**Background**
Police and army bomb squads need a robot that goes up to a suspect package while its operator stays out of sight. We make security equipment and sell to such squads direct and by tender. They ask for a tracked bomb disposal robot with an arm and a gripper, which travels in an ordinary van and works inside buildings, buses and trains.

**Goals**
- Lift 6.8 kg from the ground up to 500 mm ahead of its front edge, and hold 3 kg at 900 mm ahead.
- Grip objects up to 100 mm thick.
- Climb stairs of 200 mm rise and 240 mm going, clear 30 mm of rubble, and drive at 3.2 km/h.
- Work for 3 hours on one battery.
- Show the operator the way ahead, the way back, the gripper and the target. Commands go by radio or tether.
- If power or link fails, stop and keep hold of the load.

**Constraints**
- Mass: 29 kg, for two people to lift.
- Stowed size: within 1,050 x 460 x 550 mm, the van's locker.
- Supply: our standard 24 V, 11.1 Ah pack, 100 x 190 x 75 mm and 2.7 kg, with its sockets on top. One person changes it in the field with one hand tool.
- It will tumble on stairs; allow 10 g on whatever it carries.
- It is hosed down after use.
- Volume: 100 a year.
- Works cost: 20,000 dollars each, with at most 30,000 dollars of tooling for the whole product.

We have a general machine and sheet-metal shop with welding and assembly. Our regular suppliers cover castings, forgings, extrusions, plastic and rubber mouldings, printed parts, gears, springs, heat treatment, plating, circuit boards and harnesses.

# The design

**Stairs against aisles**

The stairs set the length. Their edges lie √(200² + 240²) = 312 mm apart along the slope. To rest on two edges at all times, the robot needs more than 624 mm of track on the ground. A fixed track of that length would make it slow to turn in a corridor. I choose a short track, with 441 mm between axles, and four powered flippers of 199 mm. Turned 11 degrees down, their belts lie in line with the track and give 441 + 2 x 195 = 831 mm; folded, the tracks are only 607 mm long.

I reckon with 33 kg, since my first sum of the masses already exceeds the 29 kg allowed. On the stairs the weight pulls back with 33 x 9.81 x sin 39.8° = 207 N. At a pitch radius of 70.5 mm, shared by two sides, that is 7.3 N m each. A 150 W motor with a 20:1 head and an 18:27 chain is rated at 9 N m on the axle, at 720 degrees a second, or 3.2 km/h. It has a brake.

With its spacers and plate such a motor takes up 139 mm of the 180 mm between the hull's sides, so two cannot lie end to end. One goes at each end, diagonally. Both hull sides are then the same piece, and 241 mm stays free between the motors for the 190 mm pack.

The flippers turn about the track's own axles, so each axle is hollow and a 16 mm shaft passes through it. One shaft and one gearbox serve each pair. With the arm folded, raising one end of the robot asks 33 / 2 x 9.81 x 0.199 = 32 N m, of 55 rated. A tumble onto a flipper would ask far more, and a worm gear cannot yield. The bronze wheel is therefore a ring between two steel cones, pressed by disc springs with 5.2 kN. With friction of 0.1 on 15 degree cones of 22 mm mean radius it slips at 2 x 0.1 x 5,200 / sin 15° x 0.022 = 88 N m. That is above the drive's peak of 75.

**An arm that holds with the power off**

The arm has a turret, shoulder, elbow, wrist and endless claw roll. Two links of 490 mm and a claw put the fingertips 1,312 mm from the shoulder. With the flippers spread, the robot's front edge is 262 mm ahead of the shoulder, so 1,050 mm remain beyond it.

I estimate everything from the upper arm outward at 6.9 kg, centred 0.73 m out when straight: 49 N m. With 3 kg at 900 mm the shoulder sees at most 49 + 3 x 9.81 x 1.16 = 83 N m. With 6.8 kg at 500 mm and the elbow raised, the load gives 51 N m and the arm about 28. I rate the shoulder at 100 N m.

Planetary gearing with a brake at every joint would be more efficient. A single-start worm with a lead angle of 4.8 degrees holds by friction and needs no brake. It passes only 43% of the power, which matters little at 9 degrees a second. For 100 N m the worm needs 100 / (30 x 0.43) = 7.8 N m. A 60 W motor at 8,600 rpm gives 67 mN m, and 67 mN m x 190 x 0.65 = 8.3 N m.

Shoulder, elbow and both flipper drives share one housing, with 42 mm between centres. All six joint gearboxes share one worm. The worm is case-hardened steel and the wheels are phosphor bronze, as hardened steel on steel would gall at this slow sliding.

The links are 40 mm square tube with 2 mm walls, in 6061. Round tube would need shaped saddles; square tube takes flat yoke plates and a plain plug. At 100 N m the bending stress through the screw holes is 100,000 / 3,200 = 31 MPa.

The claw's two fingers stay parallel on four-bar links and open to 120 mm. One worm drives both through sectors of aluminium bronze and presses with 125 N a finger. To hold 6.8 kg, the rubber pads need friction of 67 / (2 x 125) = 0.27.

**The pack, the wiring and the water**

The turret and arm stand on the deck, so a battery lid on top would be blocked. The pack goes in through the belly instead, and plugs itself into a floating connector under the tray that carries the boards. Four M4 screws hold the hatch, all with the same 2.5 mm key.

The turret turns 100 degrees each way, so its leads pass a 15 mm bore and hang in a loop below; a slip ring would add cost there. The claw rolls endlessly, so it gets a six-way slip ring. A 10 mm harness runs along the upper arm and plugs in at both ends. When the link is lost, a contactor cuts the traction drive. That the arm and flippers stop too is not shown yet; the controller's response has to be worked out and tested.

Shafts have lip seals, O-rings or sealed bearings; caps, lids and seams are bedded in sealant. Apart from its front hinges, the deck is screwed only along its sides, over solid rubber. It is too limber to squeeze such rubber over the end walls, so these carry soft foam.

**What 30,000 dollars of tooling allows**

Cast housings would need a pattern or die for each shape, and at 100 robots a year that money does not come back. Hull sides, deck and housings are milled, shafts and hubs turned, and flat lids cut by laser. Milled pockets get corner radii that an end mill can leave. The floor and both end walls are one 3 mm sheet with two bends, which saves two seams.

Only the track and the flipper belt need moulds. Their tooth pitch is 9.42 mm, so that a stock module 3 hob cuts the acetal drums.

**Putting it together and opening it again**

Each gearbox but the turret's is built on its own first, then each hull side with its axles and drives. The pan joins the sides, and the tray, running gear, deck and arm follow. The track slides on with its drums while it still has 3 mm of slack; two rollers then lift its upper run. For service, 14 screws free the deck, which swings up on front hinges and stands on a stay at 55 degrees.

**Against the brief**

- **Mass, 29 kg:** missed. The estimate is 33 kg, mostly in the hull and its drives. The robot must lose 4 kg in all, piece by piece, and the arm has to give its share: taken from the hull alone, that would cut the sideways hold from 4.9 to 4.9 x 22 / 26 = 4.1 kg m, no more than the arm uses abeam. Which walls can be thinner and still stand a tumble has to be worked out.
- **Locker:** met. Stowed it is about 905 mm from fingertips to the harness's loop at the elbow, 411 mm over the flippers' screws and 495 mm to the whip's tip, of 1,050, 460 and 550 mm allowed.
- **Stairs:** torque and contact length suffice; grip and balance are to be tested.
- **Rubble and speed:** met by calculation, with 38 mm under the belly for 30 mm of rubble, and the 3.2 km/h asked.
- **6.8 kg at 500 mm:** met by calculation, if the elbow is raised and the front flippers are down. The elbow's 58 N m carry that load only within about 0.63 m of its axis, so the controller refuses a straight forearm.
- **3 kg at 900 mm:** met by calculation. The front flippers must be down: 26 kg x 0.4 m = 10.4 kg m then stands against about 6.
- **Grip, 100 mm:** met, with 120 mm.
- **Three hours:** to be tested. The pack's 266 Wh allow 89 W on average.
- **Views and commands:** met in equipment, with cameras at front, rear, claw and mast, a zoom camera, radio and tether socket. Radio range is to be tested.
- **Holding without power:** missed at the claw's roll. The worm joints and grip hold at rest, and the tracks have brakes, but the roll has no lock; how far an off-centre load turns it is to be tested. Its motor must get a spring-applied brake that holds the roll's full 9 N m, which is 9 / (3 x 200) = 0.015 N m at the motor. The motor fills 58 mm of the wrist's 75 and draws back 16 to go in, so the wrist has to grow by the brake's length. Which brake, and whether the longer wrist still clears the harness when stowed, has to be worked out.
- **Battery:** met. One key changes it, and the flippers first raise the belly to 151 mm. With a flat pack alone the robot would have to be laid on its side. To avoid that, a fused socket in the rear wall, wired in behind the main switch, lets the fresh pack drive the flippers with that switch off. The short lead for it comes with the robot and has a 10 A breaker as its own stop button. The flippers' motors draw 2 x 3 A at peak and the electronics under 4 A, so 10 A suffice. The control board keeps the traction drive's contactor open meanwhile.
- **Tumbles at 10 g and hosing:** to be tested, but the elbow misses 10 g by calculation. Forearm and claw alone load it with 58 - 6.8 x 9.81 x 0.63 = 16 N m, so at least 160 N m at 10 g, against the 135 for which this gearbox is reckoned, and its worm cannot yield. It needs a slip clutch like the flippers', or the folded arm needs a rest on the deck that holds it both up and down.
- **Cost:** not costed. Parts, labour and both moulds must be priced against the 20,000 and 30,000 dollars before release. Repeated gearboxes, identical hull sides, stock tube and only two belt moulds serve it.

The weakest spot is sideways reach. With the arm straight out abeam, its own weight uses 4.1 of the 4.9 kg m that keep the robot upright, so almost no payload is left. The controller stops the arm before that, by the joints' angles, the shoulder's current and a tilt sensor.

You will not yet find the roll brake, the elbow's clutch or rest, or the saving of 4 kg in the model that follows. All three must be in before it is released for building.

design.py (build123d, millimetres) builds the pieces and their assembly, and ends with product, the parts list, where each made piece names the folder of its shop programs. Its other words: bodies: what moves as one, the first standing still; joins: how the copies of a body hold; joints: a tree, each at 0 in the pose drawn; loops: pins that close a linkage; couples: gears, screws, belts and cables; cables: drawn only; order: each copy with the way it comes from, and how far; show: about six seconds of the product at work; yearly: how many are made in a year; spec: the ratings, loads, sizes and flows of such a product; drives: what moves each axis; tools: tool points with their payload. Part 1 of 6:

FILE: design.py
"""Tracked bomb disposal robot: hull, two tracks, four flippers, a five-axis arm with a parallel claw, cameras, mast and antenna."""
import functools
import math
from collections import defaultdict
from typing import NamedTuple

from build123d import *


# ---------------------------------------------------------------- fasteners and fits
PITCH = {2: 0.4, 2.5: 0.45, 3: 0.5, 4: 0.7, 5: 0.8, 6: 1, 8: 1.25, 12: 0.75}  # ISO 261; M12 is the sockets' fine thread
CLEAR = {2: 2.4, 2.5: 2.9, 3: 3.4, 4: 4.5, 5: 5.5, 6: 6.6, 8: 9}  # ISO 273, medium
SINK = {3: 6.9, 4: 9.2, 5: 11.4, 6: 13.7, 8: 18.2}  # countersinks for ISO 10642
CAP_HEAD = {2: (3.8, 1.5), 2.5: (4.5, 2), 3: (5.5, 2.5), 4: (7, 3), 5: (8.5, 4)}  # ISO 4762: head, key
BUTTON_HEAD = {3: 5.7, 4: 7.6, 5: 9.5, 6: 10.5}  # ISO 7380
SMALL_KEY = {3: 2, 4: 2.5, 5: 3, 6: 4, 8: 5}  # keys of button and countersunk heads
CIRCLIP = {10: (9.6, 1, 13), 17: (16.2, 1, 21), 25: (23.9, 1.2, 28.6), 30: (28.6, 1.5, 33.6)}  # DIN 471: groove, thickness, outside
WASHER = {4: (4.3, 9, 0.8), 5: (5.3, 10, 1), 6: (6.4, 12, 1.6)}  # ISO 7089: bore, outside, thickness
CLINCH_NUT = {4: (5.4, 7.9), 5: (6.4, 8.7)}  # hole, outside
KEY_SEAT = {3: 1.8, 4: 2.5}  # DIN 6885: depth in the shaft
LEAD_IN, PLAY, TIGHT = 0.4, 0.04, 0.04  # chamfer; a pilot's clearance; a press fit's interference
EDGE_BREAK = 0.3  # where a hand meets a piece that is too long to tumble
SNUG, RING_FIT = 0.02, 0.01  # interference: of a dowel or the turret's journal; of a ball bearing's seat

# ---------------------------------------------------------------- bearings and lip seals: bore, outside, width
AXLE_BEARING, TIP_BEARING, WRIST_BEARING, WORM_BEARING = (25, 37, 7), (10, 19, 5), (17, 30, 7), (10, 30, 9)
JOINT_BEARING, NEEDLE_RACE, NEEDLE_PROUD, TRACK_ROLLER = (17, 30, 13), 22, 0.5, (10, 26, 8)  # the needle bearing's inner ring stands proud at each end
NEEDLE_FIT = 0.03  # P7, as its thin outer ring needs in aluminium
ROLL_BEARING, TURRET_BEARING, HUB_BEARING, HEAD_BEARING = (30, 42, 7), (50, 66, 8), (20, 32, 7), (15, 21, 4)
AXLE_SEAL, WRIST_SEAL, ROLL_SEAL, TURRET_SEAL, HUB_SEAL = (28, 37, 4), (17, 25, 4), (32, 42, 4), (55, 63, 5), (20, 28, 4)
SHAFT_BUSH, GRIP_BUSH = (16, 18, 12, 24), (8, 10, 10, 12)  # flanged bushes, ISO 3547 and ISO 4379: bore, outside, length, flange
SHAFT_RING, SHAFT_GLAND = 1.2, 2  # the O-ring that seals a flipper shaft in its hollow axle, and its room behind the bush

# ---------------------------------------------------------------- tracks and flippers
TOOTH_MODULE, WHEEL_TEETH, TIP_TEETH = 3, 47, 21
BELT_PITCH = math.pi * TOOTH_MODULE
WHEEL_R, TIP_R = TOOTH_MODULE * WHEEL_TEETH / 2, TOOTH_MODULE * TIP_TEETH / 2
TRACK_TEETH, TRACK_CLEATS, TRACK_W, TRACK_CLEAT_AT = 141, 21, 50, -103
FLIPPER_TEETH, FLIPPER_CLEATS, FLIPPER_W, FLIPPER_CLEAT_AT = 77, 12, 25, -126
BELT_LAND, BELT_BACK, BELT_TOOTH, TOOTH_ROOT, TOOTH_TIP, PULLEY_BACKLASH = 1, 2.5, 2.3, 3.9, 2.2, 0.3
CLEAT_H, CLEAT_ROOT, CLEAT_TIP = 10, 12, 6
GUIDE_W, GUIDE_H = 6, 3.5  # the rib that keeps a belt on its pulleys
FLIPPER_BELT_W = FLIPPER_W - 0.6
CORD_T, CORD_COVER = 0.5, 1.5  # the aramid ply on the pitch line
FLIGHT_ROOT, FLIGHT_TIP = 1.6, 0.8  # the mould's ribs between the teeth, over which the ply is stretched
AXLE_Y, AXLE_Z = 220.7, WHEEL_R + BELT_BACK + CLEAT_H
TRACK_SLACK = (TRACK_TEETH - WHEEL_TEETH) * BELT_PITCH - 4 * AXLE_Y  # 3.1, which the rollers take up
FLIPPER_L = 198.8  # what a belt of 77 teeth spans
FRONT_FLIPPER, REAR_FLIPPER, FLIPPER_RANGE = 146, 143.5, (-50, 160)  # degrees from lying out flat
# stations along an axle, from the inner face of the hull's side
SIDE_T, CARRIER_END, INNER_BEARING_AT, OUTER_BEARING_AT = 8, 64, 4, 52
TRACK_AT, AXLE_FLANGE_AT, WEB_AT, WHEEL_AT, AXLE_END = 18, 66, 71, 77, 91
FLIPPER_AT, FLANGE_AT, FLANGE_T, BAR_HUB_AT, SHAFT_END, BAR_AT, BAR_T = 74, 99, 2.5, 92.3, 106, 109, 6
CARRIER_D, CARRIER_FLANGE, CARRIER_FLANGE_T, CARRIER_PCD = 42, 62, 5, 52
AXLE_FLANGE, AXLE_PCD, AXLE_BORE, DRIVE_STUB = 48, 38, 17, 19
GLAND_AT = AXLE_END + 1 - SHAFT_BUSH[2] - SHAFT_GLAND
WHEEL_D, WHEEL_MOUTH, DRUM_BORE, WHEEL_WALL, WHEEL_WEB = 147, 128, 124, 2, 4
WHEEL_WINDOWS, WINDOW_D, WINDOW_PCD = 6, 30, 86
TIP_D, TIP_CUP, TIP_CUP_DEPTH, TIP_HUB, TIP_COLLAR, TIP_BEARINGS_AT = 71, 46, 6, 25, 16, (77, 90)
TIP_CLIP_AT, TIP_CLIP_ROOM = 77.5, 36
BAR_W, BAR_NOSE, BAR_TAIL, BAR_HOLE, TIP_TRAVEL = 26, 11, 14, (74, 0), 4
BAR_TAPER, JACK_T, JACK_SCREWS = 172, 7, [(141, 0), (153, 0)]
JACK_BOLT, JACK_ANGLE, JACK_LUG = (3, 20), 12, (13, 25)  # the bolt aims at the tip axle from beside those screws; its lug, from that axle
SHAFT_D, SQUARE, SQUARE_R = 17, 13, 2.1  # the bearing seats of joint and flipper shafts; the squares that drive the bars
SQUARE_PLAY, SQUARE_L = 0.08, math.ceil(SHAFT_END - BAR_HUB_AT)  # a bar's room on the ground flats of its square, and their length
JOURNAL_D, SHAFT_NOSE, SHAFT_RAMP, NOSE_CHAMFER = SHAFT_BUSH[0], 15.4, 1, 1  # the squares pass clear of the O-rings, and a ramp leads these onto the journal
GUARD_AT, GUARD_T, GUARD_HALF, GUARD_LOW, GUARD_HIGH = 33, 2, 160, -59, 60
GUARD_POSTS = [(x, y) for x in (-136, 136) for y in (-25, 12)]
TENSIONER_X, TENSIONER_LIFT, TENSIONER_TRAVEL, TENSIONER_T, TENSIONER_BOSS = 155, 14.8, 22, 3.5, 13
TENSIONER_Y, TENSIONER_SLOTS, TENSIONER_SCREW_Y = WHEEL_R - BELT_LAND - GUIDE_H - TRACK_ROLLER[1] / 2 + TENSIONER_LIFT, (19, 41), 51
RAIL_FROM, RAIL_TO, RAIL_SOLE, RAIL_T, RAIL_H, RAIL_RAMP = 23, 64, -67, 7, 24, 12
RAIL_SCREWS, RAIL_GROOVES, RAIL_GROOVE = [(x, -51) for x in (-150, -98, 0, 98, 150)], (38, 52), (5, 1)

# ---------------------------------------------------------------- chain drive, 04C
CHAIN_PITCH, CHAIN_LINKS, CHAIN_C, CHAIN_AT = 6.35, 46, 74.06, -6
ROLLER_D, CHAIN_PIN, CHAIN_H, CHAIN_INNER, CHAIN_OUTER, CHAIN_PLATE, CHAIN_W = 3.3, 2.31, 6, 3.1, 4.8, 0.76, 7.9
AXLE_SPROCKET, MOTOR_SPROCKET, SPROCKET_T, SPROCKET_L = (27, 22, 38), (18, 12, 25), 2.8, 14  # teeth, bore, hub; the hollow axle is too thin for a key, and drives by a square
SPROCKET_KEY, SPROCKET_KEY_AT, SPROCKET_SCREW_AT = (4, 12), -12, -8
AXLE_SQUARE = AXLE_SPROCKET[1] - 0.2  # room for the scatter of the sprocket's bore, which its set screw takes up
TRACTION_D, TRACTION_L, TRACTION_BOSS, TRACTION_PCD, TRACTION_SHAFT = 52, 115, 28, 40, 20
MOTOR_POST, MOTOR_PLATE_T, CHAIN_TRAVEL = 20, 4, 3
MOTOR_POSTS = [(x, y) for x in (-178, -136) for y in (-33, 33)]
MOTOR_X = CHAIN_C - AXLE_Y

# ---------------------------------------------------------------- hull
HULL_HALF, HULL_END, CLEARANCE, PAN_T, PAN_R = 98, 265, 38, 3, 4
DECK_Z, DECK_T, DECK_HALF, GASKET_GAP, GASKET_T = 181, 5, 100, 1, 1.2
FLOOR_Z, RIM_Z, INSIDE_HALF = CLEARANCE + PAN_T, DECK_Z - DECK_T - GASKET_GAP, HULL_HALF - SIDE_T
WALL_GAP, WALL_SEAL_T, GASKET_BUTT = 2, 3, 0.2  # foam seals the deck to the end walls, where it has no screws; the gaskets' ends press into it
WALL_Z = DECK_Z - DECK_T - WALL_GAP
SIDE_SKIN, POCKET_R = 2, 9
SIDE_POCKETS = [(-41, 41, -35, 78)] + [(*sorted((s * a, s * b)), low, high) for s in (-1, 1) for a, b, low, high in (  # they reach up between the deck's screws
    (7, 41, 50, 84), (49, 129, -35, 78), (49, 83, 50, 84), (97, 129, 50, 84), (143, 171, -29, 78), (143, 249, 48, 78), (167, 223, 50, 84))]
DECK_POCKETS = [(*sorted((s * 4, s * 74)), a, b) for s in (-1, 1) for a, b in ((-58, 30), (38, 138), (146, 250))]
FLOOR_SCREWS, WALL_SCREWS, DECK_SCREWS = (-245, -155, -45, 45, 155, 245), (72, 133, 168), (-230, -160, -90, 0, 90, 160, 230)
HINGE_X, HINGE_W, HINGE_DROP, HINGE_LEAF, HINGE_T, HINGE_KNUCKLE, HINGE_PITCH, HINGE_SCREW = 71, 48, 27, 24, 2, 6, 28, 16
HINGE_Y, HINGE_Z = -HULL_END - HINGE_KNUCKLE / 2, DECK_Z - DECK_T + HINGE_T / 2
HINGE_HOLES = [s * HINGE_X + t * HINGE_PITCH / 2 for s in (-1, 1) for t in (-1, 1)]
HINGE_PIN_HOLES = [(s * 15.5, -23) for s in (-1, 1)]
BEZEL_Z, BEZEL_W, BEZEL_H, BEZEL_T = 147, 56, 46, 10
BEZEL_SCREWS, BEZEL_LAMPS, BEZEL_EYE = [(x, y) for x in (-22.5, 22.5) for y in (16, 8, -16)], [(-11, 12), (11, 12)], (0, -4)
EYE_D, EYE_L, LAMP_D, LAMP_L = 19, 6, 8.5, 5  # sealed wide-angle cameras and their lamps
MIC_AT, MIC_SCREWS, MIC_LEAD = (-60, 104), [(0, 12), (0, 1)], (14, 6)
SPEAKER_AT, SPEAKER_W, SPEAKER_PITCH = (20, 92), 40, 32
GRILLE, GRILLE_D = (20, 6), 5.5  # a circle of holes round a middle one
SWITCH_AT, FUSE_AT, TETHER_AT, CHARGE_AT, FEED_AT, COAX_AT, MAST_LEAD_AT = (-22, 112), (-48, 112), (10, 112), (34, 112), (-74, 104), (40, 163), (-40, 163)  # in the rear wall: x, z
BREAKER, FUSE_L, PANEL_HOLE, PANEL_NUT, GLAND_PITCH = (20, 34, 32), 34, 12.2, (15, 3), 1.5  # glands to EN 60423
HANDLE_X, HANDLE_Y, HANDLE_SPAN, HANDLE_H, HANDLE_D, HANDLE_R, HANDLE_THREAD, FERRULE = 83, 34, 106, 50, 8, 16, 10, (12, 16)
DECK_RAIL_W, DECK_RAIL_FROM, DECK_RAIL_TO, DECK_RAIL_SCREW = 12, -97, 96, -85
DECK_RAIL_H = 7
ACCESSORY_HOLES = (-65, -45, 14, 34, 54)
LUG_W, LUG_H, LUG_SCREWS = 10, 10, [(HANDLE_X, DECK_RAIL_SCREW), (HANDLE_X, ACCESSORY_HOLES[0])]
LUG_Y = (DECK_RAIL_SCREW + ACCESSORY_HOLES[0]) / 2
STAY_Y, STAY_Z, STAY_L, STAY_W, STAY_T = -45, 166, 196, 10, 3  # screwed to the lug, it holds the deck 55 degrees open
STAY_SCREWS = [(STAY_Y + along, STAY_Z - AXLE_Z) for along in (0, STAY_L)]
SOCKET_D, PLUG_REACH, PLUG_TAIL, SMALL_GROMMET, LARGE_GROMMET = 12, 36, 28, (4, 7), (7, 10)  # grommets: cable, hole
THIN_LEAD, SERVO_LEAD, COAX_D, TWIN_PITCH, GROMMET_SLEEVE = 2.2, 1.6, 4, 3, 4  # each lead has a sealed hole of its own size
TWIN_HOLES = [(s * TWIN_PITCH / 2, 0) for s in (-1, 1)]

# ---------------------------------------------------------------- battery and electronics
BATTERY, FOAM_T, FOAM_GAP, FOAM_W = (100, 190, 75), 4, 3, 20
DOCK, DOCK_AT, DOCK_PLAY, DOCK_SCREWS, DOCK_PINS, DOCK_PIN = (17, 34, 12), (38, 82), 0.5, [(0, -13), (0, -3)], [(0, -10), (0, -2), (0, 6)], (4, 8)  # the pack's blind-mate connector
HATCH, HATCH_R, HATCH_PLAY, HATCH_SCREWS = (132, 206), 6, 0.4, [(x, y) for x in (-60, 60) for y in (-70, 70)]
HATCH_SEAL, SEAL_R, SEAL_W, SEAL_GROOVE = (105, 195), 6.5, 3, 2
FRAME, FRAME_T, FRAME_SCREWS = (152, 230), 4, [(x, y) for x in (-72, 72) for y in (-90, 0, 90)] + [(x, y) for x in (-36, 36) for y in (-110, 110)]
TRAY_T, TRAY_R, TRAY_LEG, TRAY_FOOT, TRAY_CHEEK, TRAY_DROP, TRAY_PLAY = 2, 2, 56, 20, 120, 24, 0.3
TRAY_Z = FLOOR_Z + BATTERY[2] + FOAM_GAP + TRAY_T
TRAY_SCREWS = [(x, y) for x in (-18, 18) for y in (-110, 110)]
BOARD_T, BOARD_HOLE, STANDOFF, CARD, CARD_HOLES = 1.6, 3.2, 8, (100, 30), [(-46, 0), (46, 0)]
WRIST_CARD, WRIST_CARD_HOLES = (76, 32), [(-33, 0), (33, 0)]
CONTROL, CONTROL_Y, CONTROL_HOLES = (124, 72), 59, [(x, y) for x in (-40, 40) for y in (-27, 27)]
CARDS_AT = [(-36, -38), (-1, -38)]
CARD_PLUGS = {"in": (28, -10.5), "out": (-28, -10.5), "motor A": (-27, 11), "motor B": (27, 11), "sensor A": (-5, 11.5), "sensor B": (5, 11.5)}
WRIST_PLUGS = {"in": (7.5, -12), "motor A": (-1, 12), "motor B": (15, 12), "roll sensor": (-11.5, 12), "pan": (-31.5, -12), "tilt": (-23, -12),
               "claw camera": (27, 12), "zoom camera": (-31, 12), "accessory": (-21, 12)}
CONTROL_PLUGS = {"supply": (-22, 29), "feed": (-54, 20), "coil": (-2, 31), "driver": (10, 31), "tether": (25, 31), "bus A": (-26, -29), "bus B": (-8, -29), "arm": (14, -29), "radio": (53, -31),
                 "front camera": (57, -17), "mast camera": (57, -5), "rear camera": (57, 7), "sender": (57, 19)}
DRIVER, DRIVER_AT, CONTACTOR, CONTACTOR_AT, RADIO, RADIO_AT = (75, 60, 18), (-8, 218), (34, 40, 28), (35, -218), (44, 60, 16), (-18, -218)


# ---------------------------------------------------------------- worm gearboxes: z is the joint's axis, x the worm's
WORM_MODULE, WORM_D, WORM_HALF, WORM_NECK, WORM_BACKLASH = 2, 24, 11, 14, 0.2
WORM_HELIX = math.degrees(math.asin(WORM_MODULE / WORM_D))
WORM_SEAT, WORM_TAIL, WORM_TAIL_D, TANG, TANG_L, WORM_COLLAR = 22, 59, 9.8, 5, 9, (15, 10)
WORM_END = WORM_SEAT + WORM_BEARING[2]
BOX_HALF, CORE_HALF, BOX_WALL, LUG_R, CAVITY_HALF, HUB_HALF, COVER_RIM, O_RING_AT = 19.5, 16, 3, 5.5, 10, 8, 12, 14.2
WHEEL_RIM, WHEEL_HOLES = 47, (37, 10, 8)  # inside the magnet ring's seat; the turret wheel's lightening holes: circle, count, diameter
THROAT_R, THROAT_RISE = 1.2, 0.4  # a wheel's throat: its radius in pitch radii of the worm; how many modules its rim stands above it
WEB_HALF, WEB_SHOULDER, BOSS_D, BOSS_BORE, BOSS_AT = 5, 23.9, 36, 27, 5.55  # a wheel's web runs between thrust washers on the bosses of the needle bearings
BARREL_END, BARREL_R, BARREL_HALF, CAP_D, CAP_T, CAP_PCD, CAP_SPIGOT = 45, 18, 18.5, 30, 3, 26, (22, 3)
SPIGOT_AT, SPIGOT_END, SPIGOT, ADAPTER_T, ADAPTER_PITCH = 39, 63, 35.7, 5, 28
FITTED_SCREW, FITTED_HEAD = (5, 5, 4, 5), (8, 3)  # shoulder and its length, thread and its length; the head: across, high
TUBE_SCREWS, FOOT_SCREWS = [(48, -13.5), (48, 13.5)], [(x, z) for x in (-14, 16) for z in (-14, 14)]
MOTOR_D, MOTOR_L, MOTOR_BOSS, MOTOR_PCD = 32, 102, 18, 26
O_RING, O_GROOVE, MAGNET_W, MAGNET_T, READER_D, READER_L, READER_GAP = 1.5, (2.2, 1.2), 3, 4, 6.5, 7, 1
ARM_SQUARE, ARM_COLLAR, JOINT_SQUARE, JOINT_COLLAR = 18, 22, 24, 32  # the square collars that drive the wheels: of wrist and flippers; of shoulder and elbow
CONE_D, CONE_ANGLE, CONE_GAP, CONE_BORE = 42, 15, 0.4, 38  # the flippers' slip clutch: two cones, that far from the wheel's middle
CLUTCH_SPRING, CLUTCH_NUT, CLUTCH_PITCH = (18.3, 35.5, 2, 0.2), (28, 7), 1  # DIN 2093: bore, outside, thickness, dish as fitted (0.8 free); the nut: across, high
NEEDLE_AT, CLUTCH_AT = BOX_HALF - JOINT_BEARING[2], BOX_HALF + NEEDLE_PROUD
CLUTCH_NUT_AT = CLUTCH_AT + 2 * sum(CLUTCH_SPRING[2:])
CLUTCH_THREAD, THREAD_RUN_IN = (22, 33), 4
HUB_SQUARE, HUB_COLLAR, BOX_PILOT = 21, 25, (62, 2)  # the turret's, and the pilot that centres its housing in the ring
THRUST_T, THRUST_D, FLIPPER_BOX_TILT = 0.5, 30, 20


class GearSize(NamedTuple):
    """A size of gearbox."""
    teeth: int
    face: float  # the wheel's width
    cavity: float
    upper: tuple  # cover screws
    lower: tuple
    square_from: float  # where the barrel turns square
    magnet: float  # the magnet ring's outside, and its middle along the axis
    magnet_at: float
    deeper: float = 0  # room for that ring in front of the back bearing
    bearing: tuple = JOINT_BEARING  # in the cover
    seal: tuple = ()  # the needle bearings have their own
    socket: tuple = (JOINT_SQUARE, SQUARE_R)  # the wheel's square bore, and the lip round it
    lip: float = 25.5

    pitch_r = property(lambda self: WORM_MODULE * self.teeth / 2)
    centres = property(lambda self: self.pitch_r + WORM_D / 2)
    back = property(lambda self: BOX_HALF + self.deeper)
    reader = property(lambda self: self.magnet / 2 + READER_GAP + READER_L)
    lugs = property(lambda self: [(s * x, y) for x, y in (self.upper, self.lower) for s in (1, -1)])


LARGE = GearSize(30, 14, 67, (31, 24), (26, -28.5), -20, 57, -10.6)
SMALL = GearSize(18, 12, 42, (23.5, 11.5), (23.5, -11.5), 0, 34, -9.6, 4, WRIST_BEARING, WRIST_SEAL, (ARM_SQUARE, SQUARE_R))
HOLLOW = LARGE._replace(face=12, bearing=HUB_BEARING, seal=HUB_SEAL, socket=(HUB_SQUARE, 3.6), lip=28)  # the turret's

# ---------------------------------------------------------------- turret and arm
TURRET_Y, TURRET_RANGE = -152, 100
RING_D, RING_BODY, RING_H, RING_FLANGE, RING_PCD = 112, 88, 16, 8, 100
RING_NIP = 0.2  # the turret's bearing stands that proud of its seat, so that the deck clamps its split outer ring
HUB_PCD, HUB_PILOT, HUB_BORE, HUB_CLAMP_T = 40, 20, 15, 3
TRUNK_D, HUB_LEADS, BUNG_T = 7, [(2.6, 0, 7), (-4, 0, 4), (-1.8, 4.8, THIN_LEAD)], 3  # the arm's cable without its spiral wrap; the leads in the hub: x, y, diameter
COLLAR_W, COLLAR_T = 2.6, 4  # the seal between the turret's cover and the shoulder's spigot
STOP_PIN, STOP_H = (6, 10), 2.6  # the pin under the turret's nose meets two screw heads 4 degrees past each end of the range
TURRET_Z, TURRET_T, TURRET_R, TURRET_NOSE, TAIL_FROM, TAIL_T = 184, 8, 38, -72, 45, 3
COVER_X, COVER_Y, COVER_H, COVER_WALL, COVER_PLUG = (-48, 18), (-9, 132), 42, 2.5, (114, 20)
COVER_SCREWS, COVER_INLET, COVER_FOOT, COVER_FOOT_T = [(22.5, 24), (10, 136.5), (-40, 136.5)], (-10.5, 26), 9, 5
COVER_EARTH = (84, 33)  # the screw that bonds the harness's screen
ARM_X, SHOULDER_Y, ARM_SLOPE, LINK = -24, -202, 10, 490
TUBE, TUBE_WALL, TUBE_R = 40, 2, 3
SHOULDER_Z = TURRET_Z + TURRET_T + TUBE / 2 + LARGE.centres
ELBOW_UP, UPPER_UP, UPPER_FROM, ELBOW_ROOM = 50, 36, 124, 52  # across and along the upper arm, from the shoulder; the last, back from the elbow
ELBOW_ALONG = math.sqrt(LINK ** 2 - ELBOW_UP ** 2)
UPPER_L = round(ELBOW_ALONG - ELBOW_ROOM - UPPER_FROM)
WRIST_UP = LARGE.centres - SMALL.centres
WRIST_ALONG = math.sqrt(LINK ** 2 - WRIST_UP ** 2)
FOREARM_L = WRIST_ALONG - 2 * SPIGOT_AT
YOKE_T, YOKE_R, YOKE_NECK, PLUG_L = 6, 19, (104, 29), 44
YOKE_HUB, YOKE_HUB_L, YOKE_SQUARE, YOKE_SQUARE_R = 26, 13, 13, 1  # pressed on squares DIN 79
PLUG_SCREWS = [(x, y) for x in (-15, 15) for y in (-12, 12)]
FOREARM_SOCKET, FOREARM_OUTLET, FOREARM_CARD, SENSOR_INLET = 170, (146, 8), 222, 142  # from the tube's elbow end
CARD_LID, CARD_LID_SCREWS = (132, 36), [(x, y) for x in (-59, 59) for y in (-10, 10)]
HARNESS_D, HARNESS_AT, UPPER_TIES, TIE_W, TIE_T = 10, (25, 16), (80, 150, 226), 4, 1
PLUG_BOOT, PLUG_DROOP, WRAP_W, WRAP_PITCH, WRAP_BANDS = 40, 9, 10, 12, 5  # the boots of its plugs; the bands that guard its loop over the deck
SHOULDER_RANGE, ELBOW_RANGE, WRIST_RANGE = 220, 180, 100

# ---------------------------------------------------------------- wrist and claw: z runs forward along the claw from the wrist's axis, y is up
CLAW_X, CLAW_DROP, CLAW_PITCH = 31, 10.5, 2
BODY_HALF, BODY_TOP, BODY_LOW, BODY_BACK, BODY_FRONT, BODY_WALL, BULKHEAD, BODY_BEVEL = 25, 24, -35, -8, 78, 7, 4, 5
FLUTES, FLUTE_W, FLUTE_DEPTH = (-4, 3, 10), 4, 1.2
WRIST_ARM_T, WRIST_RECESS, WRIST_ARM_SCREWS = 10, 8.5, [(z, y) for z in (38, 60) for y in (10, -16)]
ROLL_SQUARE_END, ROLL_END, ROLL_D, ROLL_BEARINGS_AT = 112, 140, 48, (99, 128)
ROLL_SCREWS = [(x, y) for x in (-21, 21) for y in (18, -26)]
ROLL_MODULE, ROLL_TEETH, PINION_TEETH, GEAR_AT, GEAR_W, GEAR_BORE, PINION_HUB, SPUR_BACKLASH = 0.6, 51, 17, 84, 8, 16, (8.5, 4.5), 0.06
ROLL_C, ROLL_KEY, ROLL_KEY_AT = ROLL_MODULE * (ROLL_TEETH + PINION_TEETH) / 2, (3, 8), GEAR_AT + GEAR_W / 2
MINI_D, MINI_BOSS, MINI_SHAFT, MINI_SCREWS, ROLL_MOTOR_L, GRIP_MOTOR_L = 22, 10, 4, [(0, -8.5), (0, 8.5)], 58, 52
SLIP_D, SLIP_L, SLIP_ROTOR = 12.5, 20, 5.5
ROLL_DOWEL, ROLL_DOWELS, ROLL_MAGNET, ROLL_READER, SPINDLE_FLOOR = (3, 14), [(-21.5, -12), (21.5, -12)], (16.1, 28, 2), (0, 11.5), 95
PINION_STUB, BRIDGE_HALF, BRIDGE_Y, BRIDGE_GAP, BRIDGE_T, BRIDGE_SCREWS = 5, 18, (-26, -16), 14, 4, [(-14, -21), (14, -21)]
BRIDGE_END, BRIDGE_SUNK = GEAR_AT + GEAR_W + 0.3 + BRIDGE_T, 3.3
PALM_AT, PALM_D, PALM_T, PALM_END, PALM_HALF, PALM_PILOT, PALM_RECESS, SPINDLE_FLANGE_T = 146, 44, 6, 161, 28, 26, 3, 5
PALM_BOLTS, PALM_SCREWS = [(x, y) for x in (-16.5, 16.5) for y in (-8, 8)], [(156.5, y) for y in (-22, -15, 15, 22)]
NOSE_FROM, NOSE_TO, NOSE_HALF, NOSE_SCREWS = 216, 232, 14, [(z, y) for z in (220, 228) for y in (-9.5, 9.5)]
CLAW_GAP, CLAW_PLATE_T, LINK_T, LINK_W, LINK_EYE, LINK_BOW, PIN_D, PIN_PLAY = 14.6, 4, 14, 8, 5, 4.5, 4, 0.05
PIVOT, KNUCKLE, LINK_PITCH, FINGER_TIP, FINGER_W, FINGER_SLOT, OPENING = (188, 36), (274, 10), 13, 332, 25, 282, 120
FINGER = [(FINGER_TIP, 2), (FINGER_TIP, 15.5), (304, 16.5, 50), (272, 31, 4), (266, 25, 4), (266, 7, 4), (272, 3, 4), (292, 5.5, 12), (300, 2)]
PAD_L, PAD_T, FINGER_HOLE = 32, 2, (287, 17)
CLAW_LINK = math.dist(PIVOT, KNUCKLE)
LINK_SHUT = math.degrees(math.asin((KNUCKLE[1] - PIVOT[1]) / CLAW_LINK))
GRIP_RANGE = round(math.degrees(math.asin((KNUCKLE[1] + OPENING / 2 - PIVOT[1]) / CLAW_LINK)) - LINK_SHUT)
GRIP_MODULE, GRIP_WORM_D, GRIP_WORM_HALF, GRIP_NECK, GRIP_SHAFT, GRIP_TANG, GRIP_TANG_L = 1.5, 18, 10, 11, 6, 3, 4
GRIP_WORM_TIP = 20  # a stub thread, which lies within the claw's plates
WORM_RELIEF, WORM_RELIEF_R, WORM_RELIEF_DEPTH = (2 * GRIP_WORM_HALF + 4, 18), 4.5, 3.1  # its room in each plate
GRIP_WORM_STEPS = [round(z - PIVOT[0], 2) for z in (PALM_END - 8, PALM_END + 1.05, NOSE_FROM - 1.05, NOSE_FROM + 6)]  # its ends and shoulders
GRIP_RING, GRIP_RING_AT, GRIP_GROOVE_W = (6.5, 1), PALM_END - 1.5, 1.5  # the O-ring that seals the worm in the palm's bush: bore, cord
GRIP_GROOVE = [GRIP_RING_AT - PIVOT[0] + s * GRIP_GROOVE_W / 2 for s in (-1, 1)]
SECTOR_TEETH, SECTOR_T, SECTOR_SPAN, SECTOR_PIN, SECTOR_PIN_ANGLE, SECTOR_PIN_D = 36, 6, (-55, 15), 16, 9, 3
SECTOR_FACE, SECTOR_RIM = 12, 20  # the toothed rim's width and inner radius
GRIP_HELIX = math.degrees(math.asin(GRIP_MODULE / GRIP_WORM_D))
JUNCTION_BACK, JUNCTION_FRONT, JUNCTION_H, JUNCTION_WALL, JUNCTION_FLOOR, LID_T, CARD_POST = -39, 45, 22, 2, 3, 2, 3
LID_SCREWS = [(x, z) for x in (-21.5, 21.5) for z in (JUNCTION_BACK + 3.5, JUNCTION_FRONT - 3.5)]
JUNCTION_SCREWS, JUNCTION_WAYS = [(-13, -4), (13, -4), (-21, 50), (21, 50)], [(16, 12), (0, 64)]
JUNCTION_SOCKET, JUNCTION_INLET, JUNCTION_OUTLETS = -17, (-11, 25), (8, -8)
LOOKOUT_END, LOOKOUT_HALF, LOOKOUT_H, LOOKOUT_R, LOOKOUT_LAMPS, LOOKOUT_SCREWS = 93, 23, 22, 8, 16, [(-10, 51), (10, 51)]
LOOKOUT_LAND = 3  # the camera box's rim lies that wide on the nose of the junction box's floor, which shuts its pocket
LOOKOUT_WALL = LOOKOUT_END - BODY_FRONT + LOOKOUT_LAND

# ---------------------------------------------------------------- zoom camera, mast and antenna
BRACKET_X, CLAMP_Z, CLAMP_W, CLAMP_H, STRAP_W, STRAP_T, STRAP_LOW, STRAP_RISE, STRAP_KINK = -9, (-6, 16), 24, 11, 18, 4, 2, 4, (-55, -92)
CLAMP_SCREWS, CLAMP_SUNK, CLAMP_PLUG, PAN_AT, STRAP_TAIL = [(0, -1), (0, 11)], 3, (6, 5), -108, 22
PAN_POSE, TILT_POSE, PAN_RANGE, TILT_RANGE = -20, -13, 170, (-45, 90)
SERVO, SERVO_AXIS, SERVO_EARS, SERVO_EAR_PITCH, SERVO_EAR_AT, HORN_D, HORN_PITCH = (23, 12, 26), 5.5, 37, 32, 12, 16.5, 8
HORN_HOLES = [(s * HORN_PITCH / 2, 0) for s in (-1, 1)]
HEAD_HALF, HEAD_BACK, HEAD_FRONT, HEAD_SIDE, TILT_AXIS, HEAD_LEADS = 13, 19, 30, 24, (19, 11, 50), [(0, 34), (-17, 50)]
LEAD_BUSH = (1.7, 4.5, 13)
PIVOT_L, PIVOT_GAP, PIVOT_FLANGE, PIVOT_SCREWS = 10.5, 0.5, 3, [(x, y) for x in (3.5 - HEAD_FRONT, HEAD_BACK - 3.5) for y in (-9.5, 9.5)]
CRADLE_T, CRADLE_GAP, CRADLE_TOP, CRADLE_SHELF, CRADLE_ENDS = 2, 3, 10, 15, (-6, 42)
ZOOM_W, ZOOM_H, ZOOM_L, ZOOM_WALL, ZOOM_R, ZOOM_BEHIND = 50, 60, 84, 2, 2.5, 13
ZOOM_BLOCK, ZOOM_SCREWS, LID_SPIGOT = (36, 42, 62), (12, 30), 8
FACE_T, HOOD_L, HOOD_H, GLASS, ZOOM_LEAD = 6, 20, 22, (32, 2), (-12, 19)
MAST_AT, MAST_D, MAST_WALL, MAST_FROM, MAST_TO = (-75, 297), 22, 1.5, 140, 378
MAST_FOOT, MAST_FOOT_Z, MAST_FOOT_SCREWS = (30, 50, 40), 135, [(x, z) for x in (-9, 9) for z in (8, 32)]  # it stands the mast clear of the elbow
MAST_HEAD_H, MAST_HEAD_W, MAST_PLUG, MAST_PIN, MAST_SCREWS = 23, 18, 32, 12, (12, 26)
MAST_BOX, MAST_BOX_X, MAST_VISOR, MAST_EYE, MAST_LAMPS = (40, 28, 52), -3, 8, (-4, 24), [(-5, 40), (5, 40)]
MAST_COVER_INSET, MAST_COVER_BEVEL, MAST_PORT = 1.5, 4, (9, 32)
SIDE_ARM_Z, SIDE_ARM_T, SIDE_ARM_L, SENDER_AT, SENDER, SENDER_LEAD_Z = 316, 8, 62, 44, (26, 20, 62), 332
POST_AT, POST_W, POST_D, POST_FROM, POST_TO, POST_SCREWS = (84, 280), 20, 30, 140, 238, (8, 28)
BOOM_Z, BOOM_T, BOOM_SHANK, BOOM_COLLAR, BOOM_FLAT, BOOM_END, WHIP_X = 228, 12, 12, (20, 14), 5, 73, 61
HOLDER_H, HOLDER_W, HOLDER_JAW, HOLDER_BACK, HOLDER_FRONT, HOLDER_THROAT, HOLDER_NECK, HOLDER_PIN = 79, 20, 13, 17, 16, 8, (16, 6), 10
WHIP_L, WHIP_D, WHIP_TIP, WHIP_TAPER, WHIP_COLLAR = 176, 13, 6, (92, 130), 12
WHIP_THREAD, WHIP_LOCK = 8, (0, HOLDER_H - 7)


# ================================================================ sketches and features that the pieces share
CUT = Mode.SUBTRACT


def polar(r, degrees):
    return r * math.cos(math.radians(degrees)), r * math.sin(math.radians(degrees))


def circle_of(d, count, start=0):
    return [polar(d / 2, start + 360 * k / count) for k in range(count)]


def corners_of(w, h):
    return [(s * w / 2, t * h / 2) for s in (-1, 1) for t in (-1, 1)]


def shifted(spots, x=0, y=0):
    return [(u + x, v + y) for u, v in spots]


def face_of(edges):
    face = Face(Wire(edges))
    return face if face.normal_at().Z > 0 else -face


def outline(*corners, bevel=False):
    """A closed sketch through corners (x, y) or (x, y, radius); with bevel the third size is a chamfer."""
    points, bends = [Vector(c[:2]) for c in corners], []
    for k, corner in enumerate(corners):
        here, size = points[k], corner[2] if len(corner) > 2 else 0
        back, on = (points[k - 1] - here).normalized(), (points[(k + 1) % len(points)] - here).normalized()
        half = math.radians(back.get_angle(on)) / 2
        run = size if bevel else size / math.tan(half)
        crown = here + (back + on).normalized() * (size / math.sin(half) - size) if size and not bevel else None
        bends.append((here + back * run, crown, here + on * run))
    edges = []
    for (start, crown, end), following in zip(bends, bends[1:] + bends[:1]):
        if (end - start).length > 1e-6:
            edges.append(Edge.make_line(start, end) if crown is None else Edge.make_three_point_arc(start, crown, end))
        if (following[0] - end).length > 1e-6:
            edges.append(Edge.make_line(end, following[0]))
    return face_of(edges)


def wrap(*circles):
    """The sketch that a string encloses, drawn anticlockwise round circles (x, y, radius)."""
    pairs = list(zip(circles, circles[1:] + circles[:1]))
    normals = [math.degrees(math.atan2(b[1] - a[1], b[0] - a[0]) - math.acos((a[2] - b[2]) / math.dist(a[:2], b[:2]))) for a, b in pairs]
    on = lambda circle, angle: Vector(circle[:2]) + Vector(polar(circle[2], angle))
    edges = []
    for k, (a, b) in enumerate(pairs):
        turn = (normals[k] - normals[k - 1]) % 360
        edges += [Edge.make_three_point_arc(*(on(a, normals[k] - turn * f) for f in (1, 0.5, 0))), Edge.make_line(on(a, normals[k]), on(b, normals[k]))]
    return face_of(edges)


def rectangle(x0, x1, y0, y1, r=0):
    return outline((x0, y0, r), (x1, y0, r), (x1, y1, r), (x0, y1, r))


def panel(size, r, grown=0):
    """A rounded rectangle about the origin, grown all round."""
    x, y = size[0] / 2 + grown, size[1] / 2 + grown
    return rectangle(-x, x, -y, y, r + grown)


def half_section(*corners):
    """Half the section of a turned piece, through corners (diameter, z) or (diameter, z, chamfer)."""
    return Plane.XZ * outline(*[(c[0] / 2, *c[1:]) for c in corners], bevel=True)


def side_view(x):
    """The plane at x on which a sketch is drawn as (z, y); it is extruded toward -x."""
    return Plane((x, 0, 0), (0, 0, 1), (-1, 0, 0))


def slab(sketch, z0, z1, mode=Mode.ADD):
    extrude(Pos(0, 0, z0) * sketch, z1 - z0, dir=(0, 0, 1), mode=mode)


def block(x0, x1, y0, y1, z0, z1, r=0, mode=Mode.ADD):
    slab(rectangle(x0, x1, y0, y1, r), z0, z1, mode)


def disc(d, z0, z1, spots=((0, 0),), mode=Mode.ADD):
    with Locations(*[(x, y, (z0 + z1) / 2) for x, y in spots]):
        Cylinder(d / 2, abs(z1 - z0), mode=mode)


def on_face(face, level, spots=((0, 0),)):
    """Places on the face that looks along "+x" ... "-z" and lies at level, z outward; spots give the other two coordinates in the order x, y, z."""
    axis = "xyz".index(face[1])
    normal = [(1 if face[0] == "+" else -1) * (k == axis) for k in range(3)]
    return [Plane((*spot[:axis], level, *spot[axis:]), (0, 1, 0) if axis == 0 else (1, 0, 0), normal).location for spot in spots]


def bore(places, *steps):
    """A stepped hole at each place, through (diameter, depth) from the mouth down."""
    tool = Solid.revolve(half_section((0, 0), *[(d, -depth) for d, depth in steps], (0, -steps[-1][1])), 360, Axis.Z)
    with Locations(*places):
        add(tool, mode=CUT)


def drilled(places, d, depth):
    bore(places, (d, 0), (d, depth))


def tapped(places, size, depth):
    drilled(places, size, depth)


def clearance(places, size, depth):
    drilled(places, CLEAR[size], depth)


def countersunk(places, size, depth):
    bore(places, (SINK[size], 0), (CLEAR[size], (SINK[size] - CLEAR[size]) / 2), (CLEAR[size], depth))


def counterbored(places, size, sunk, depth):
    head = CAP_HEAD[size][0] + 0.7
    bore(places, (head, 0), (head, sunk), (CLEAR[size], sunk), (CLEAR[size], depth))


def seat(places, d, depth):
    """A bored or reamed seat, H7, with its lead-in."""
    bore(places, (d + 2 * LEAD_IN, 0), (d, LEAD_IN), (d, depth))


def clip_groove(d, face, way):
    """The corners of a DIN 471 groove, in rising z, for a clip that bears at face and lies toward way."""
    groove, thick, _ = CIRCLIP[d]
    low, high = sorted((face, face + way * (thick + 0.1)))
    return (d, low), (groove, low), (groove, high), (d, high)


def key_seat(d, key, z):
    """A DIN 6885 seat on the +x side of a shaft."""
    width, length = key
    ends = [(0, z + s * (length - width) / 2, width / 2) for s in (-1, 1)]
    extrude(Plane.YZ.offset(d / 2 - KEY_SEAT[width]) * wrap(*ends), width, mode=CUT)


def keyway_top(d, key):
    return d / 2 - KEY_SEAT[key[0]] + key[0] + 0.2


def keyway(d, key, z0, z1):
    """DIN 6885, D10 wide."""
    block(0, keyway_top(d, key), -(key[0] + PLAY) / 2, (key[0] + PLAY) / 2, z0, z1, mode=CUT)


def square_end(z0, z1, flats):
    """Four flats on a shaft."""
    slab(rectangle(-flats, flats, -flats, flats) - rectangle(-flats / 2, flats / 2, -flats / 2, flats / 2), z0, z1, CUT)


def square_socket(z0, z1, flats=SQUARE, r=SQUARE_R):
    block(-flats / 2, flats / 2, -flats / 2, flats / 2, z0, z1, r, CUT)


def gear_sketch(module, teeth, tip, backlash):
    """Involute teeth of 20 degrees up to the radius tip; a tooth lies on +x."""
    pitch_r, pressure = module * teeth / 2, math.radians(20)
    root, involute = pitch_r - 1.25 * module, lambda angle: math.tan(angle) - angle
    half = lambda r: math.degrees((math.pi / 2 - backlash / module) / teeth + involute(pressure) - involute(math.acos(min(1, pitch_r * math.cos(pressure) / r))))
    flank, step, edges = (root, (root + tip) / 2, tip), 360 / teeth, []
    for k in range(teeth):
        at = k * step
        for arc in ([(r, at - half(r)) for r in flank], [(tip, at + s * half(tip)) for s in (-1, 0, 1)], [(r, at + half(r)) for r in flank[::-1]],
                    [(root, at + half(root)), (root, at + step / 2), (root, at + step - half(root))]):
            edges.append(Edge.make_three_point_arc(*[polar(*point) for point in arc]))
    return face_of(edges)


def worm_lead(module, helix):
    return math.pi * module / math.cos(math.radians(helix))


def worm_thread(module, d, helix, half):
    """A single right-hand thread of 20 degree flanks; its groove crosses +x at z = 0."""
    lead, flank = worm_lead(module, helix), math.tan(math.radians(20))
    groove = Plane.XZ * outline(*[(d / 2 + h * module, s * (lead / 4 + h * module * flank)) for h, s in ((-1.25, -1), (1.2, -1), (1.2, 1), (-1.25, 1))])
    turn = sweep(groove, Edge.make_helix(lead, lead, d / 2), is_frenet=True, mode=Mode.PRIVATE)
    turns = math.ceil(half / lead + 0.5)
    for k in range(-turns, turns):
        add(Pos(0, 0, k * lead) * turn, mode=CUT)


def throat_section(module, teeth, worm_d, face):
    """Half the section of a worm wheel's blank, whose rim is hollowed round the worm."""
    tip, r, half = module * (teeth / 2 + 1), THROAT_R * worm_d / 2, face / 2
    rim = tip + THROAT_RISE * module
    mouth = math.sqrt(r ** 2 - (r + tip - rim) ** 2)
    corners = [(rim, mouth), (rim, half), (0, half), (0, -half), (rim, -half), (rim, -mouth)]
    return Plane.XZ * face_of([*[Edge.make_line(a, b) for a, b in zip(corners, corners[1:])], Edge.make_three_point_arc((rim, -mouth), (tip, 0), (rim, mouth))])

def throat_flank(module, teeth, worm_d, worm_tip, z, side):
    """The flank, as (radius, degrees) from the root out, that the worm's thread rolls out of its wheel in the plane z."""
    lead, slope = worm_lead(module, math.degrees(math.asin(module / worm_d))), math.tan(math.radians(20))
    centres, advance = (module * teeth + worm_d) / 2, lead / (2 * math.pi)
    root, rolling, points = centres - math.sqrt((worm_tip / 2 + 0.25 * module) ** 2 - z ** 2), teeth * advance, []
    for k in range(5):
        x = root + (module * (teeth / 2 + 1.1 + THROAT_RISE) - root) * k / 4
        r = math.hypot(centres - x, z)
        y = side * (lead / 4 + WORM_BACKLASH / 2 - (r - worm_d / 2) * slope) + advance * math.asin(z / r)
        contact = (rolling - x) / (side * slope * (centres - x) / r + advance * z / r ** 2)
        points.append((math.hypot(x, contact) if k else root, math.degrees(math.atan2(contact, x) - (contact - y) / rolling)))
    return points


def throated_teeth(module, teeth, worm_d, face, gaps, worm_tip=None):
    """Cuts those gaps in a worm wheel, each wrapped round the worm so that the flanks touch along a line; a tooth lies on +x."""
    sections, worm_tip = [], worm_tip or worm_d + 2 * module
    for z in [(face + module / 10) * k / 8 for k in range(-4, 5)]:
        one, other = ([Vector(*polar(*spot), z) for spot in throat_flank(module, teeth, worm_d, worm_tip, z, side)] for side in (-1, 1))
        flanks = [Edge.make_spline(points, parameters=list(range(len(points)))) for points in (one, other[::-1])]
        sections.append(Wire([flanks[0], Edge.make_line(one[-1], other[-1]), flanks[1], Edge.make_line(other[0], one[0])]))
    gap = Solid.make_loft(sections)
    add([Rot(0, 0, (k + 0.5) * 360 / teeth) * gap for k in gaps], mode=CUT)


# ================================================================ hull
def flipper_box_place():
    """The flipper gearbox in the coordinates of the hull's side, its motor sloping down toward the middle."""
    return Plane((AXLE_Y, 0, -BOX_HALF), (*polar(1, 180 + FLIPPER_BOX_TILT), 0), (0, 0, -1)).location


def flipper_box_screws():
    return [tuple((flipper_box_place() * Pos(x, y)).position)[:2] for x, y in LARGE.lugs]


def box_screws(size, at=(0, 0)):
    """Two diagonal feet of a bought box."""
    return shifted([(s * (size[0] / 2 - 5), s * (size[1] / 2 - 5)) for s in (-1, 1)], *at)


def make_hull_side():
    """x runs along the hull, y up from the axles, z outward. The chain is at -x, the flipper gearbox at +x."""
    end, low, high = HULL_END - PAN_T, FLOOR_Z - AXLE_Z, RIM_Z - AXLE_Z
    with BuildPart() as side:
        extrude(outline((-end, low, PAN_R), (end, low, PAN_R), (end, high), (-end, high)), SIDE_T)
        for pocket in SIDE_POCKETS:
            block(*pocket, 0, SIDE_T - SIDE_SKIN, POCKET_R, CUT)
        for x in (-AXLE_Y, AXLE_Y):
            seat(on_face("+z", SIDE_T, [(x, 0)]), CARRIER_D, SIDE_T)
            tapped(on_face("+z", SIDE_T, shifted(circle_of(CARRIER_PCD, 4), x)), 4, SIDE_T)
        countersunk(on_face("+z", SIDE_T, flipper_box_screws()), 4, SIDE_T)
        tapped(on_face("+z", SIDE_T, MOTOR_POSTS), 4, SIDE_T)
        tapped(on_face("+z", SIDE_T, GUARD_POSTS), 6, SIDE_T)
        tapped(on_face("-z", 0, STAY_SCREWS), 4, 5.5)
        tapped(on_face("+y", high, [(x, SIDE_T / 2) for x in DECK_SCREWS]), 4, 8)
        tapped(on_face("-y", low, [(x, SIDE_T / 2) for x in FLOOR_SCREWS]), 3, 8.5)
        for face, x in (("+x", end), ("-x", -end)):
            tapped(on_face(face, x, [(z - AXLE_Z, SIDE_T / 2) for z in WALL_SCREWS]), 3, 8.5)
    return side.part


def along_sides(stations):
    return [(s * (HULL_HALF - SIDE_T / 2), at) for s in (-1, 1) for at in stations]


def stern_screws():
    return shifted(MAST_FOOT_SCREWS, MAST_AT[0], MAST_FOOT_Z) + [(POST_AT[0], POST_FROM + z) for z in POST_SCREWS]


def hinge_wall_screws():
    return [(x, HINGE_Z - HINGE_SCREW) for x in HINGE_HOLES]


def make_hull_pan():
    """The floor and both end walls, bent from one sheet."""
    inner = HULL_END - PAN_T
    with BuildPart() as pan:
        section = outline((-HULL_END, WALL_Z), (-HULL_END, CLEARANCE, PAN_R + PAN_T), (HULL_END, CLEARANCE, PAN_R + PAN_T), (HULL_END, WALL_Z),
                          (inner, WALL_Z), (inner, FLOOR_Z, PAN_R), (-inner, FLOOR_Z, PAN_R), (-inner, WALL_Z))
        extrude(Plane.YZ * section, HULL_HALF, both=True)
        slab(panel(HATCH, HATCH_R, HATCH_PLAY), CLEARANCE, FLOOR_Z, CUT)
        chamfer(pan.faces().sort_by(Axis.Z)[0].inner_wires()[0].edges(), EDGE_BREAK)
        flanks = pan.faces().sort_by(Axis.X)
        chamfer([edge for flank in (flanks[0], flanks[-1]) for edge in flank.edges()
                 if edge.center().Z < FLOOR_Z - PAN_T / 4 or abs(edge.center().Y) > HULL_END - PAN_T / 4], EDGE_BREAK)
        boxes = box_screws(DRIVER, DRIVER_AT) + box_screws(CONTACTOR, CONTACTOR_AT) + box_screws(RADIO, RADIO_AT)
        countersunk(on_face("-z", CLEARANCE, along_sides(FLOOR_SCREWS) + FRAME_SCREWS + boxes), 3, PAN_T)
        front, rear = functools.partial(on_face, "-y", -HULL_END), functools.partial(on_face, "+y", HULL_END)
        for wall in (front, rear):
            countersunk(wall(along_sides(WALL_SCREWS)), 3, PAN_T)
            tapped(wall(shifted(BEZEL_SCREWS, 0, BEZEL_Z)), 3, PAN_T)
            drilled(wall(shifted([BEZEL_EYE], 0, BEZEL_Z)), LARGE_GROMMET[1], PAN_T)  # camera lead
        drilled(front(hinge_wall_screws()), CLINCH_NUT[4][0], PAN_T)
        tapped(front(shifted(MIC_SCREWS, *MIC_AT)), 3, PAN_T)
        drilled(front(shifted([MIC_LEAD], *MIC_AT)), 4.5, PAN_T)  # microphone lead
        countersunk(front(shifted(corners_of(SPEAKER_PITCH, SPEAKER_PITCH), *SPEAKER_AT)), 3, PAN_T)
        bore(front(shifted([(0, 0), *circle_of(*GRILLE)], *SPEAKER_AT)), (GRILLE_D + 2 * EDGE_BREAK, 0), (GRILLE_D, EDGE_BREAK), (GRILLE_D, PAN_T))
        tapped(rear([FUSE_AT, TETHER_AT, CHARGE_AT, FEED_AT]), SOCKET_D, PAN_T)
        drilled(rear([SWITCH_AT, COAX_AT, MAST_LEAD_AT]), PANEL_HOLE, PAN_T)
        countersunk(on_face("-y", inner, stern_screws()), 4, PAN_T)
    return pan.part


RING_SCREWS = circle_of(RING_PCD, 8, 22.5)
STOP_SCREWS = [RING_SCREWS[0], RING_SCREWS[3]]  # their heads are the turret's end stops
FLUSH_SCREWS = [spot for spot in RING_SCREWS if spot not in STOP_SCREWS]


def deck_rail_holes():
    return [(0, DECK_RAIL_SCREW)] + [(0, HANDLE_Y + s * HANDLE_SPAN / 2) for s in (-1, 1)]


def make_deck():
    with BuildPart() as deck:
        block(-DECK_HALF, DECK_HALF, -HULL_END, HULL_END, 0, DECK_T, 3)
        chamfer(deck.edges().filter_by(Plane.XY), EDGE_BREAK)
        for pocket in DECK_POCKETS:
            block(*pocket, 0, DECK_T - SIDE_SKIN, POCKET_R, CUT)
        for s in (-1, 1):
            block(s * HINGE_X - HINGE_W / 2 - 0.2, s * HINGE_X + HINGE_W / 2 + 0.2, -HULL_END - 10, HINGE_Y + HINGE_LEAF + 3, 0, HINGE_T, 4.5, CUT)  # hinge leaf
            clearance(on_face("+z", DECK_T, shifted(deck_rail_holes(), s * HANDLE_X)), 4, DECK_T)
        seat(on_face("+z", DECK_T, [(0, TURRET_Y)]), TURRET_SEAL[1], DECK_T)
        countersunk(on_face("+z", DECK_T, shifted(FLUSH_SCREWS, 0, TURRET_Y)), 5, DECK_T)
        counterbored(on_face("+z", DECK_T, shifted(STOP_SCREWS, 0, TURRET_Y)), 5, 5 - STOP_H, DECK_T)
        clearance(on_face("+z", DECK_T, LUG_SCREWS[1:]), 4, DECK_T)
        countersunk(on_face("+z", DECK_T, along_sides(DECK_SCREWS)), 4, DECK_T)
        clearance(on_face("+z", DECK_T, [(x, HINGE_Y + HINGE_SCREW) for x in HINGE_HOLES]), 4, DECK_T)
    return deck.part


def make_deck_gasket():
    """Self-adhesive solid rubber of 50 Shore A on the top edge of a side; it carries the deck."""
    end = HULL_END - PAN_T + GASKET_BUTT
    with BuildPart() as gasket:
        block(-SIDE_T / 2, SIDE_T / 2, -end, end, 0, GASKET_T)
        clearance(on_face("+z", GASKET_T, [(0, y) for y in DECK_SCREWS]), 4, GASKET_T)
    return gasket.part


def make_wall_seal():
    """Self-adhesive closed-cell foam on the top edge of an end wall."""
    with BuildPart() as seal:
        block(-HULL_HALF, HULL_HALF, -PAN_T / 2, PAN_T / 2, 0, WALL_SEAL_T)
    return seal.part


def make_deck_rail():
    with BuildPart() as rail:
        block(-DECK_RAIL_W / 2, DECK_RAIL_W / 2, DECK_RAIL_FROM, DECK_RAIL_TO, 0, DECK_RAIL_H)
        tapped(on_face("+z", DECK_RAIL_H, [(0, y) for y in (DECK_RAIL_SCREW, *ACCESSORY_HOLES)]), 4, DECK_RAIL_H)
        clearance(on_face("+z", DECK_RAIL_H, deck_rail_holes()[1:]), 4, DECK_RAIL_H)
    return rail.part


def make_handle():
    half = HANDLE_SPAN / 2
    with BuildPart() as handle:
        with BuildLine(Plane.YZ):
            FilletPolyline((-half, 0), (-half, HANDLE_H), (half, HANDLE_H), (half, 0), radius=HANDLE_R)
        with BuildSketch():
            with Locations((0, -half)):
                Circle(HANDLE_D / 2)
        sweep()
        tapped(on_face("-z", 0, [(0, -half), (0, half)]), 4, HANDLE_THREAD)
    return handle.part


def make_handle_ferrule():
    d, high = FERRULE
    with BuildPart() as ferrule:
        revolve(half_section((HANDLE_D + 0.1, 0, LEAD_IN), (d, 0), (d, high, 1), (HANDLE_D + 0.1, high)), Axis.Z)
    return ferrule.part


def eye_seats(face, level, eye, lamps, depth):
    """Seats for a sealed camera and its lamps, with ways behind them in which the leads are potted."""
    for spots, d, length, way in (([eye], EYE_D, EYE_L, 10), (lamps, LAMP_D, LAMP_L, 4.5)):
        seat(on_face(face, level, spots), d, length)
        drilled(on_face(face, level, spots), way, depth)


def make_camera_bezel():
    with BuildPart() as bezel:
        block(-BEZEL_W / 2, BEZEL_W / 2, -BEZEL_H / 2, BEZEL_H / 2, 0, BEZEL_T, 4)
        chamfer(bezel.edges().group_by(Axis.Z)[-1], 1)
        block(-16, 16, -12, 17, 0, 2.5, 4.5, CUT)  # room for the lamps' leads
        eye_seats("+z", BEZEL_T, BEZEL_EYE, BEZEL_LAMPS, BEZEL_T)
        clearance(on_face("+z", BEZEL_T, BEZEL_SCREWS), 3, BEZEL_T)
    return bezel.part


def make_battery_tray():
    """A hat over the battery that carries the boards; its feet stand on z = 0."""
    x, y, top = BATTERY[0] / 2 + TRAY_PLAY, BATTERY[1] / 2 + TRAY_PLAY, TRAY_Z - FLOOR_Z - FRAME_T
    t, r = TRAY_T, TRAY_R
    both_ways = lambda half: outline(*half, *[(-c[0], *c[1:]) for c in half[::-1]])
    with BuildPart() as tray:
        legs = both_ways([(y, top - t, r), (y, 0, r + t), (y + t + TRAY_FOOT, 0), (y + t + TRAY_FOOT, t), (y + t, t, r), (y + t, top, r + t)])
        extrude(Plane.YZ * legs, TRAY_LEG / 2, both=True)
        cheeks = both_ways([(x, top - t, r), (x, top - TRAY_DROP), (x + t, top - TRAY_DROP), (x + t, top, r + t)])
        extrude(Plane.XZ * cheeks, TRAY_CHEEK / 2, both=True)
        block(2 * r - x, x - 2 * r, 2 * r - y, y - 2 * r, top - t, top, r)
        clearance(on_face("+z", t, TRAY_SCREWS), 3, t)
        clearance(on_face("+z", top, tray_posts() + shifted(DOCK_SCREWS, *DOCK_AT)), 3, t)
    return tray.part


def tray_posts():
    return shifted(CONTROL_HOLES, 0, CONTROL_Y) + [(x, y + along) for x, y in CARDS_AT for along, _ in CARD_HOLES]


def make_battery_pad():
    with BuildPart() as pad:
        block(-FOAM_W / 2, FOAM_W / 2, 10 - BATTERY[1] / 2, BATTERY[1] / 2 - 10, 0, FOAM_T)
    return pad.part


def make_hatch_frame():
    """Lies on the floor round the battery; its groove holds the hatch's seal."""
    with BuildPart() as frame:
        slab(panel(FRAME, 14) - panel(BATTERY, 4, 1), 0, FRAME_T)
        slab(panel(HATCH_SEAL, SEAL_R, SEAL_W + 0.2) - panel(HATCH_SEAL, SEAL_R, -0.2), 0, SEAL_GROOVE, CUT)
        tapped(on_face("-z", 0, FRAME_SCREWS + TRAY_SCREWS), 3, FRAME_T)
        drilled(on_face("-z", 0, HATCH_SCREWS), CLINCH_NUT[4][0], FRAME_T)
    return frame.part


def make_hatch_seal():
    with BuildPart() as seal:
        slab(panel(HATCH_SEAL, SEAL_R, SEAL_W) - panel(HATCH_SEAL, SEAL_R), 0, SEAL_W)
    return seal.part


def make_battery_hatch():
    """Flush with the belly. With its four screws out the pack is pulled down off its connector; no lead comes with it."""
    with BuildPart() as hatch:
        slab(panel(HATCH, HATCH_R), 0, PAN_T)
        countersunk(on_face("-z", 0, HATCH_SCREWS), 4, PAN_T)
    return hatch.part


def make_deck_stay():
    """Parked along the left side; it swings up about its front screw, and the rear one fixes it to the deck's lug."""
    with BuildPart() as stay:
        slab(wrap((0, 0, STAY_W / 2), (STAY_L, 0, STAY_W / 2)), 0, STAY_T)
        clearance(on_face("+z", STAY_T, [(0, 0), (STAY_L, 0)]), 4, STAY_T)
    return stay.part


def make_stay_lug():
    face = INSIDE_HALF - STAY_T
    with BuildPart() as lug:
        block(face - LUG_W, face, LUG_SCREWS[0][1] - 5, LUG_SCREWS[1][1] + 5, -LUG_H, 0, 2)
        clearance(on_face("+z", 0, LUG_SCREWS), 4, LUG_H)
        tapped(on_face("+x", face, [(LUG_Y, -LUG_H / 2 - 1)]), 4, LUG_W)
    return lug.part


def bare_board(size, holes):
    with BuildPart() as board:
        block(-size[0] / 2, size[0] / 2, -size[1] / 2, size[1] / 2, 0, BOARD_T)
        drilled(on_face("+z", BOARD_T, holes), BOARD_HOLE, BOARD_T)
    return board.part


def make_control_board():
    return bare_board(CONTROL, CONTROL_HOLES)


def make_joint_card():
    return bare_board(CARD, CARD_HOLES)


def make_wrist_card():
    return bare_board(WRIST_CARD, WRIST_CARD_HOLES)
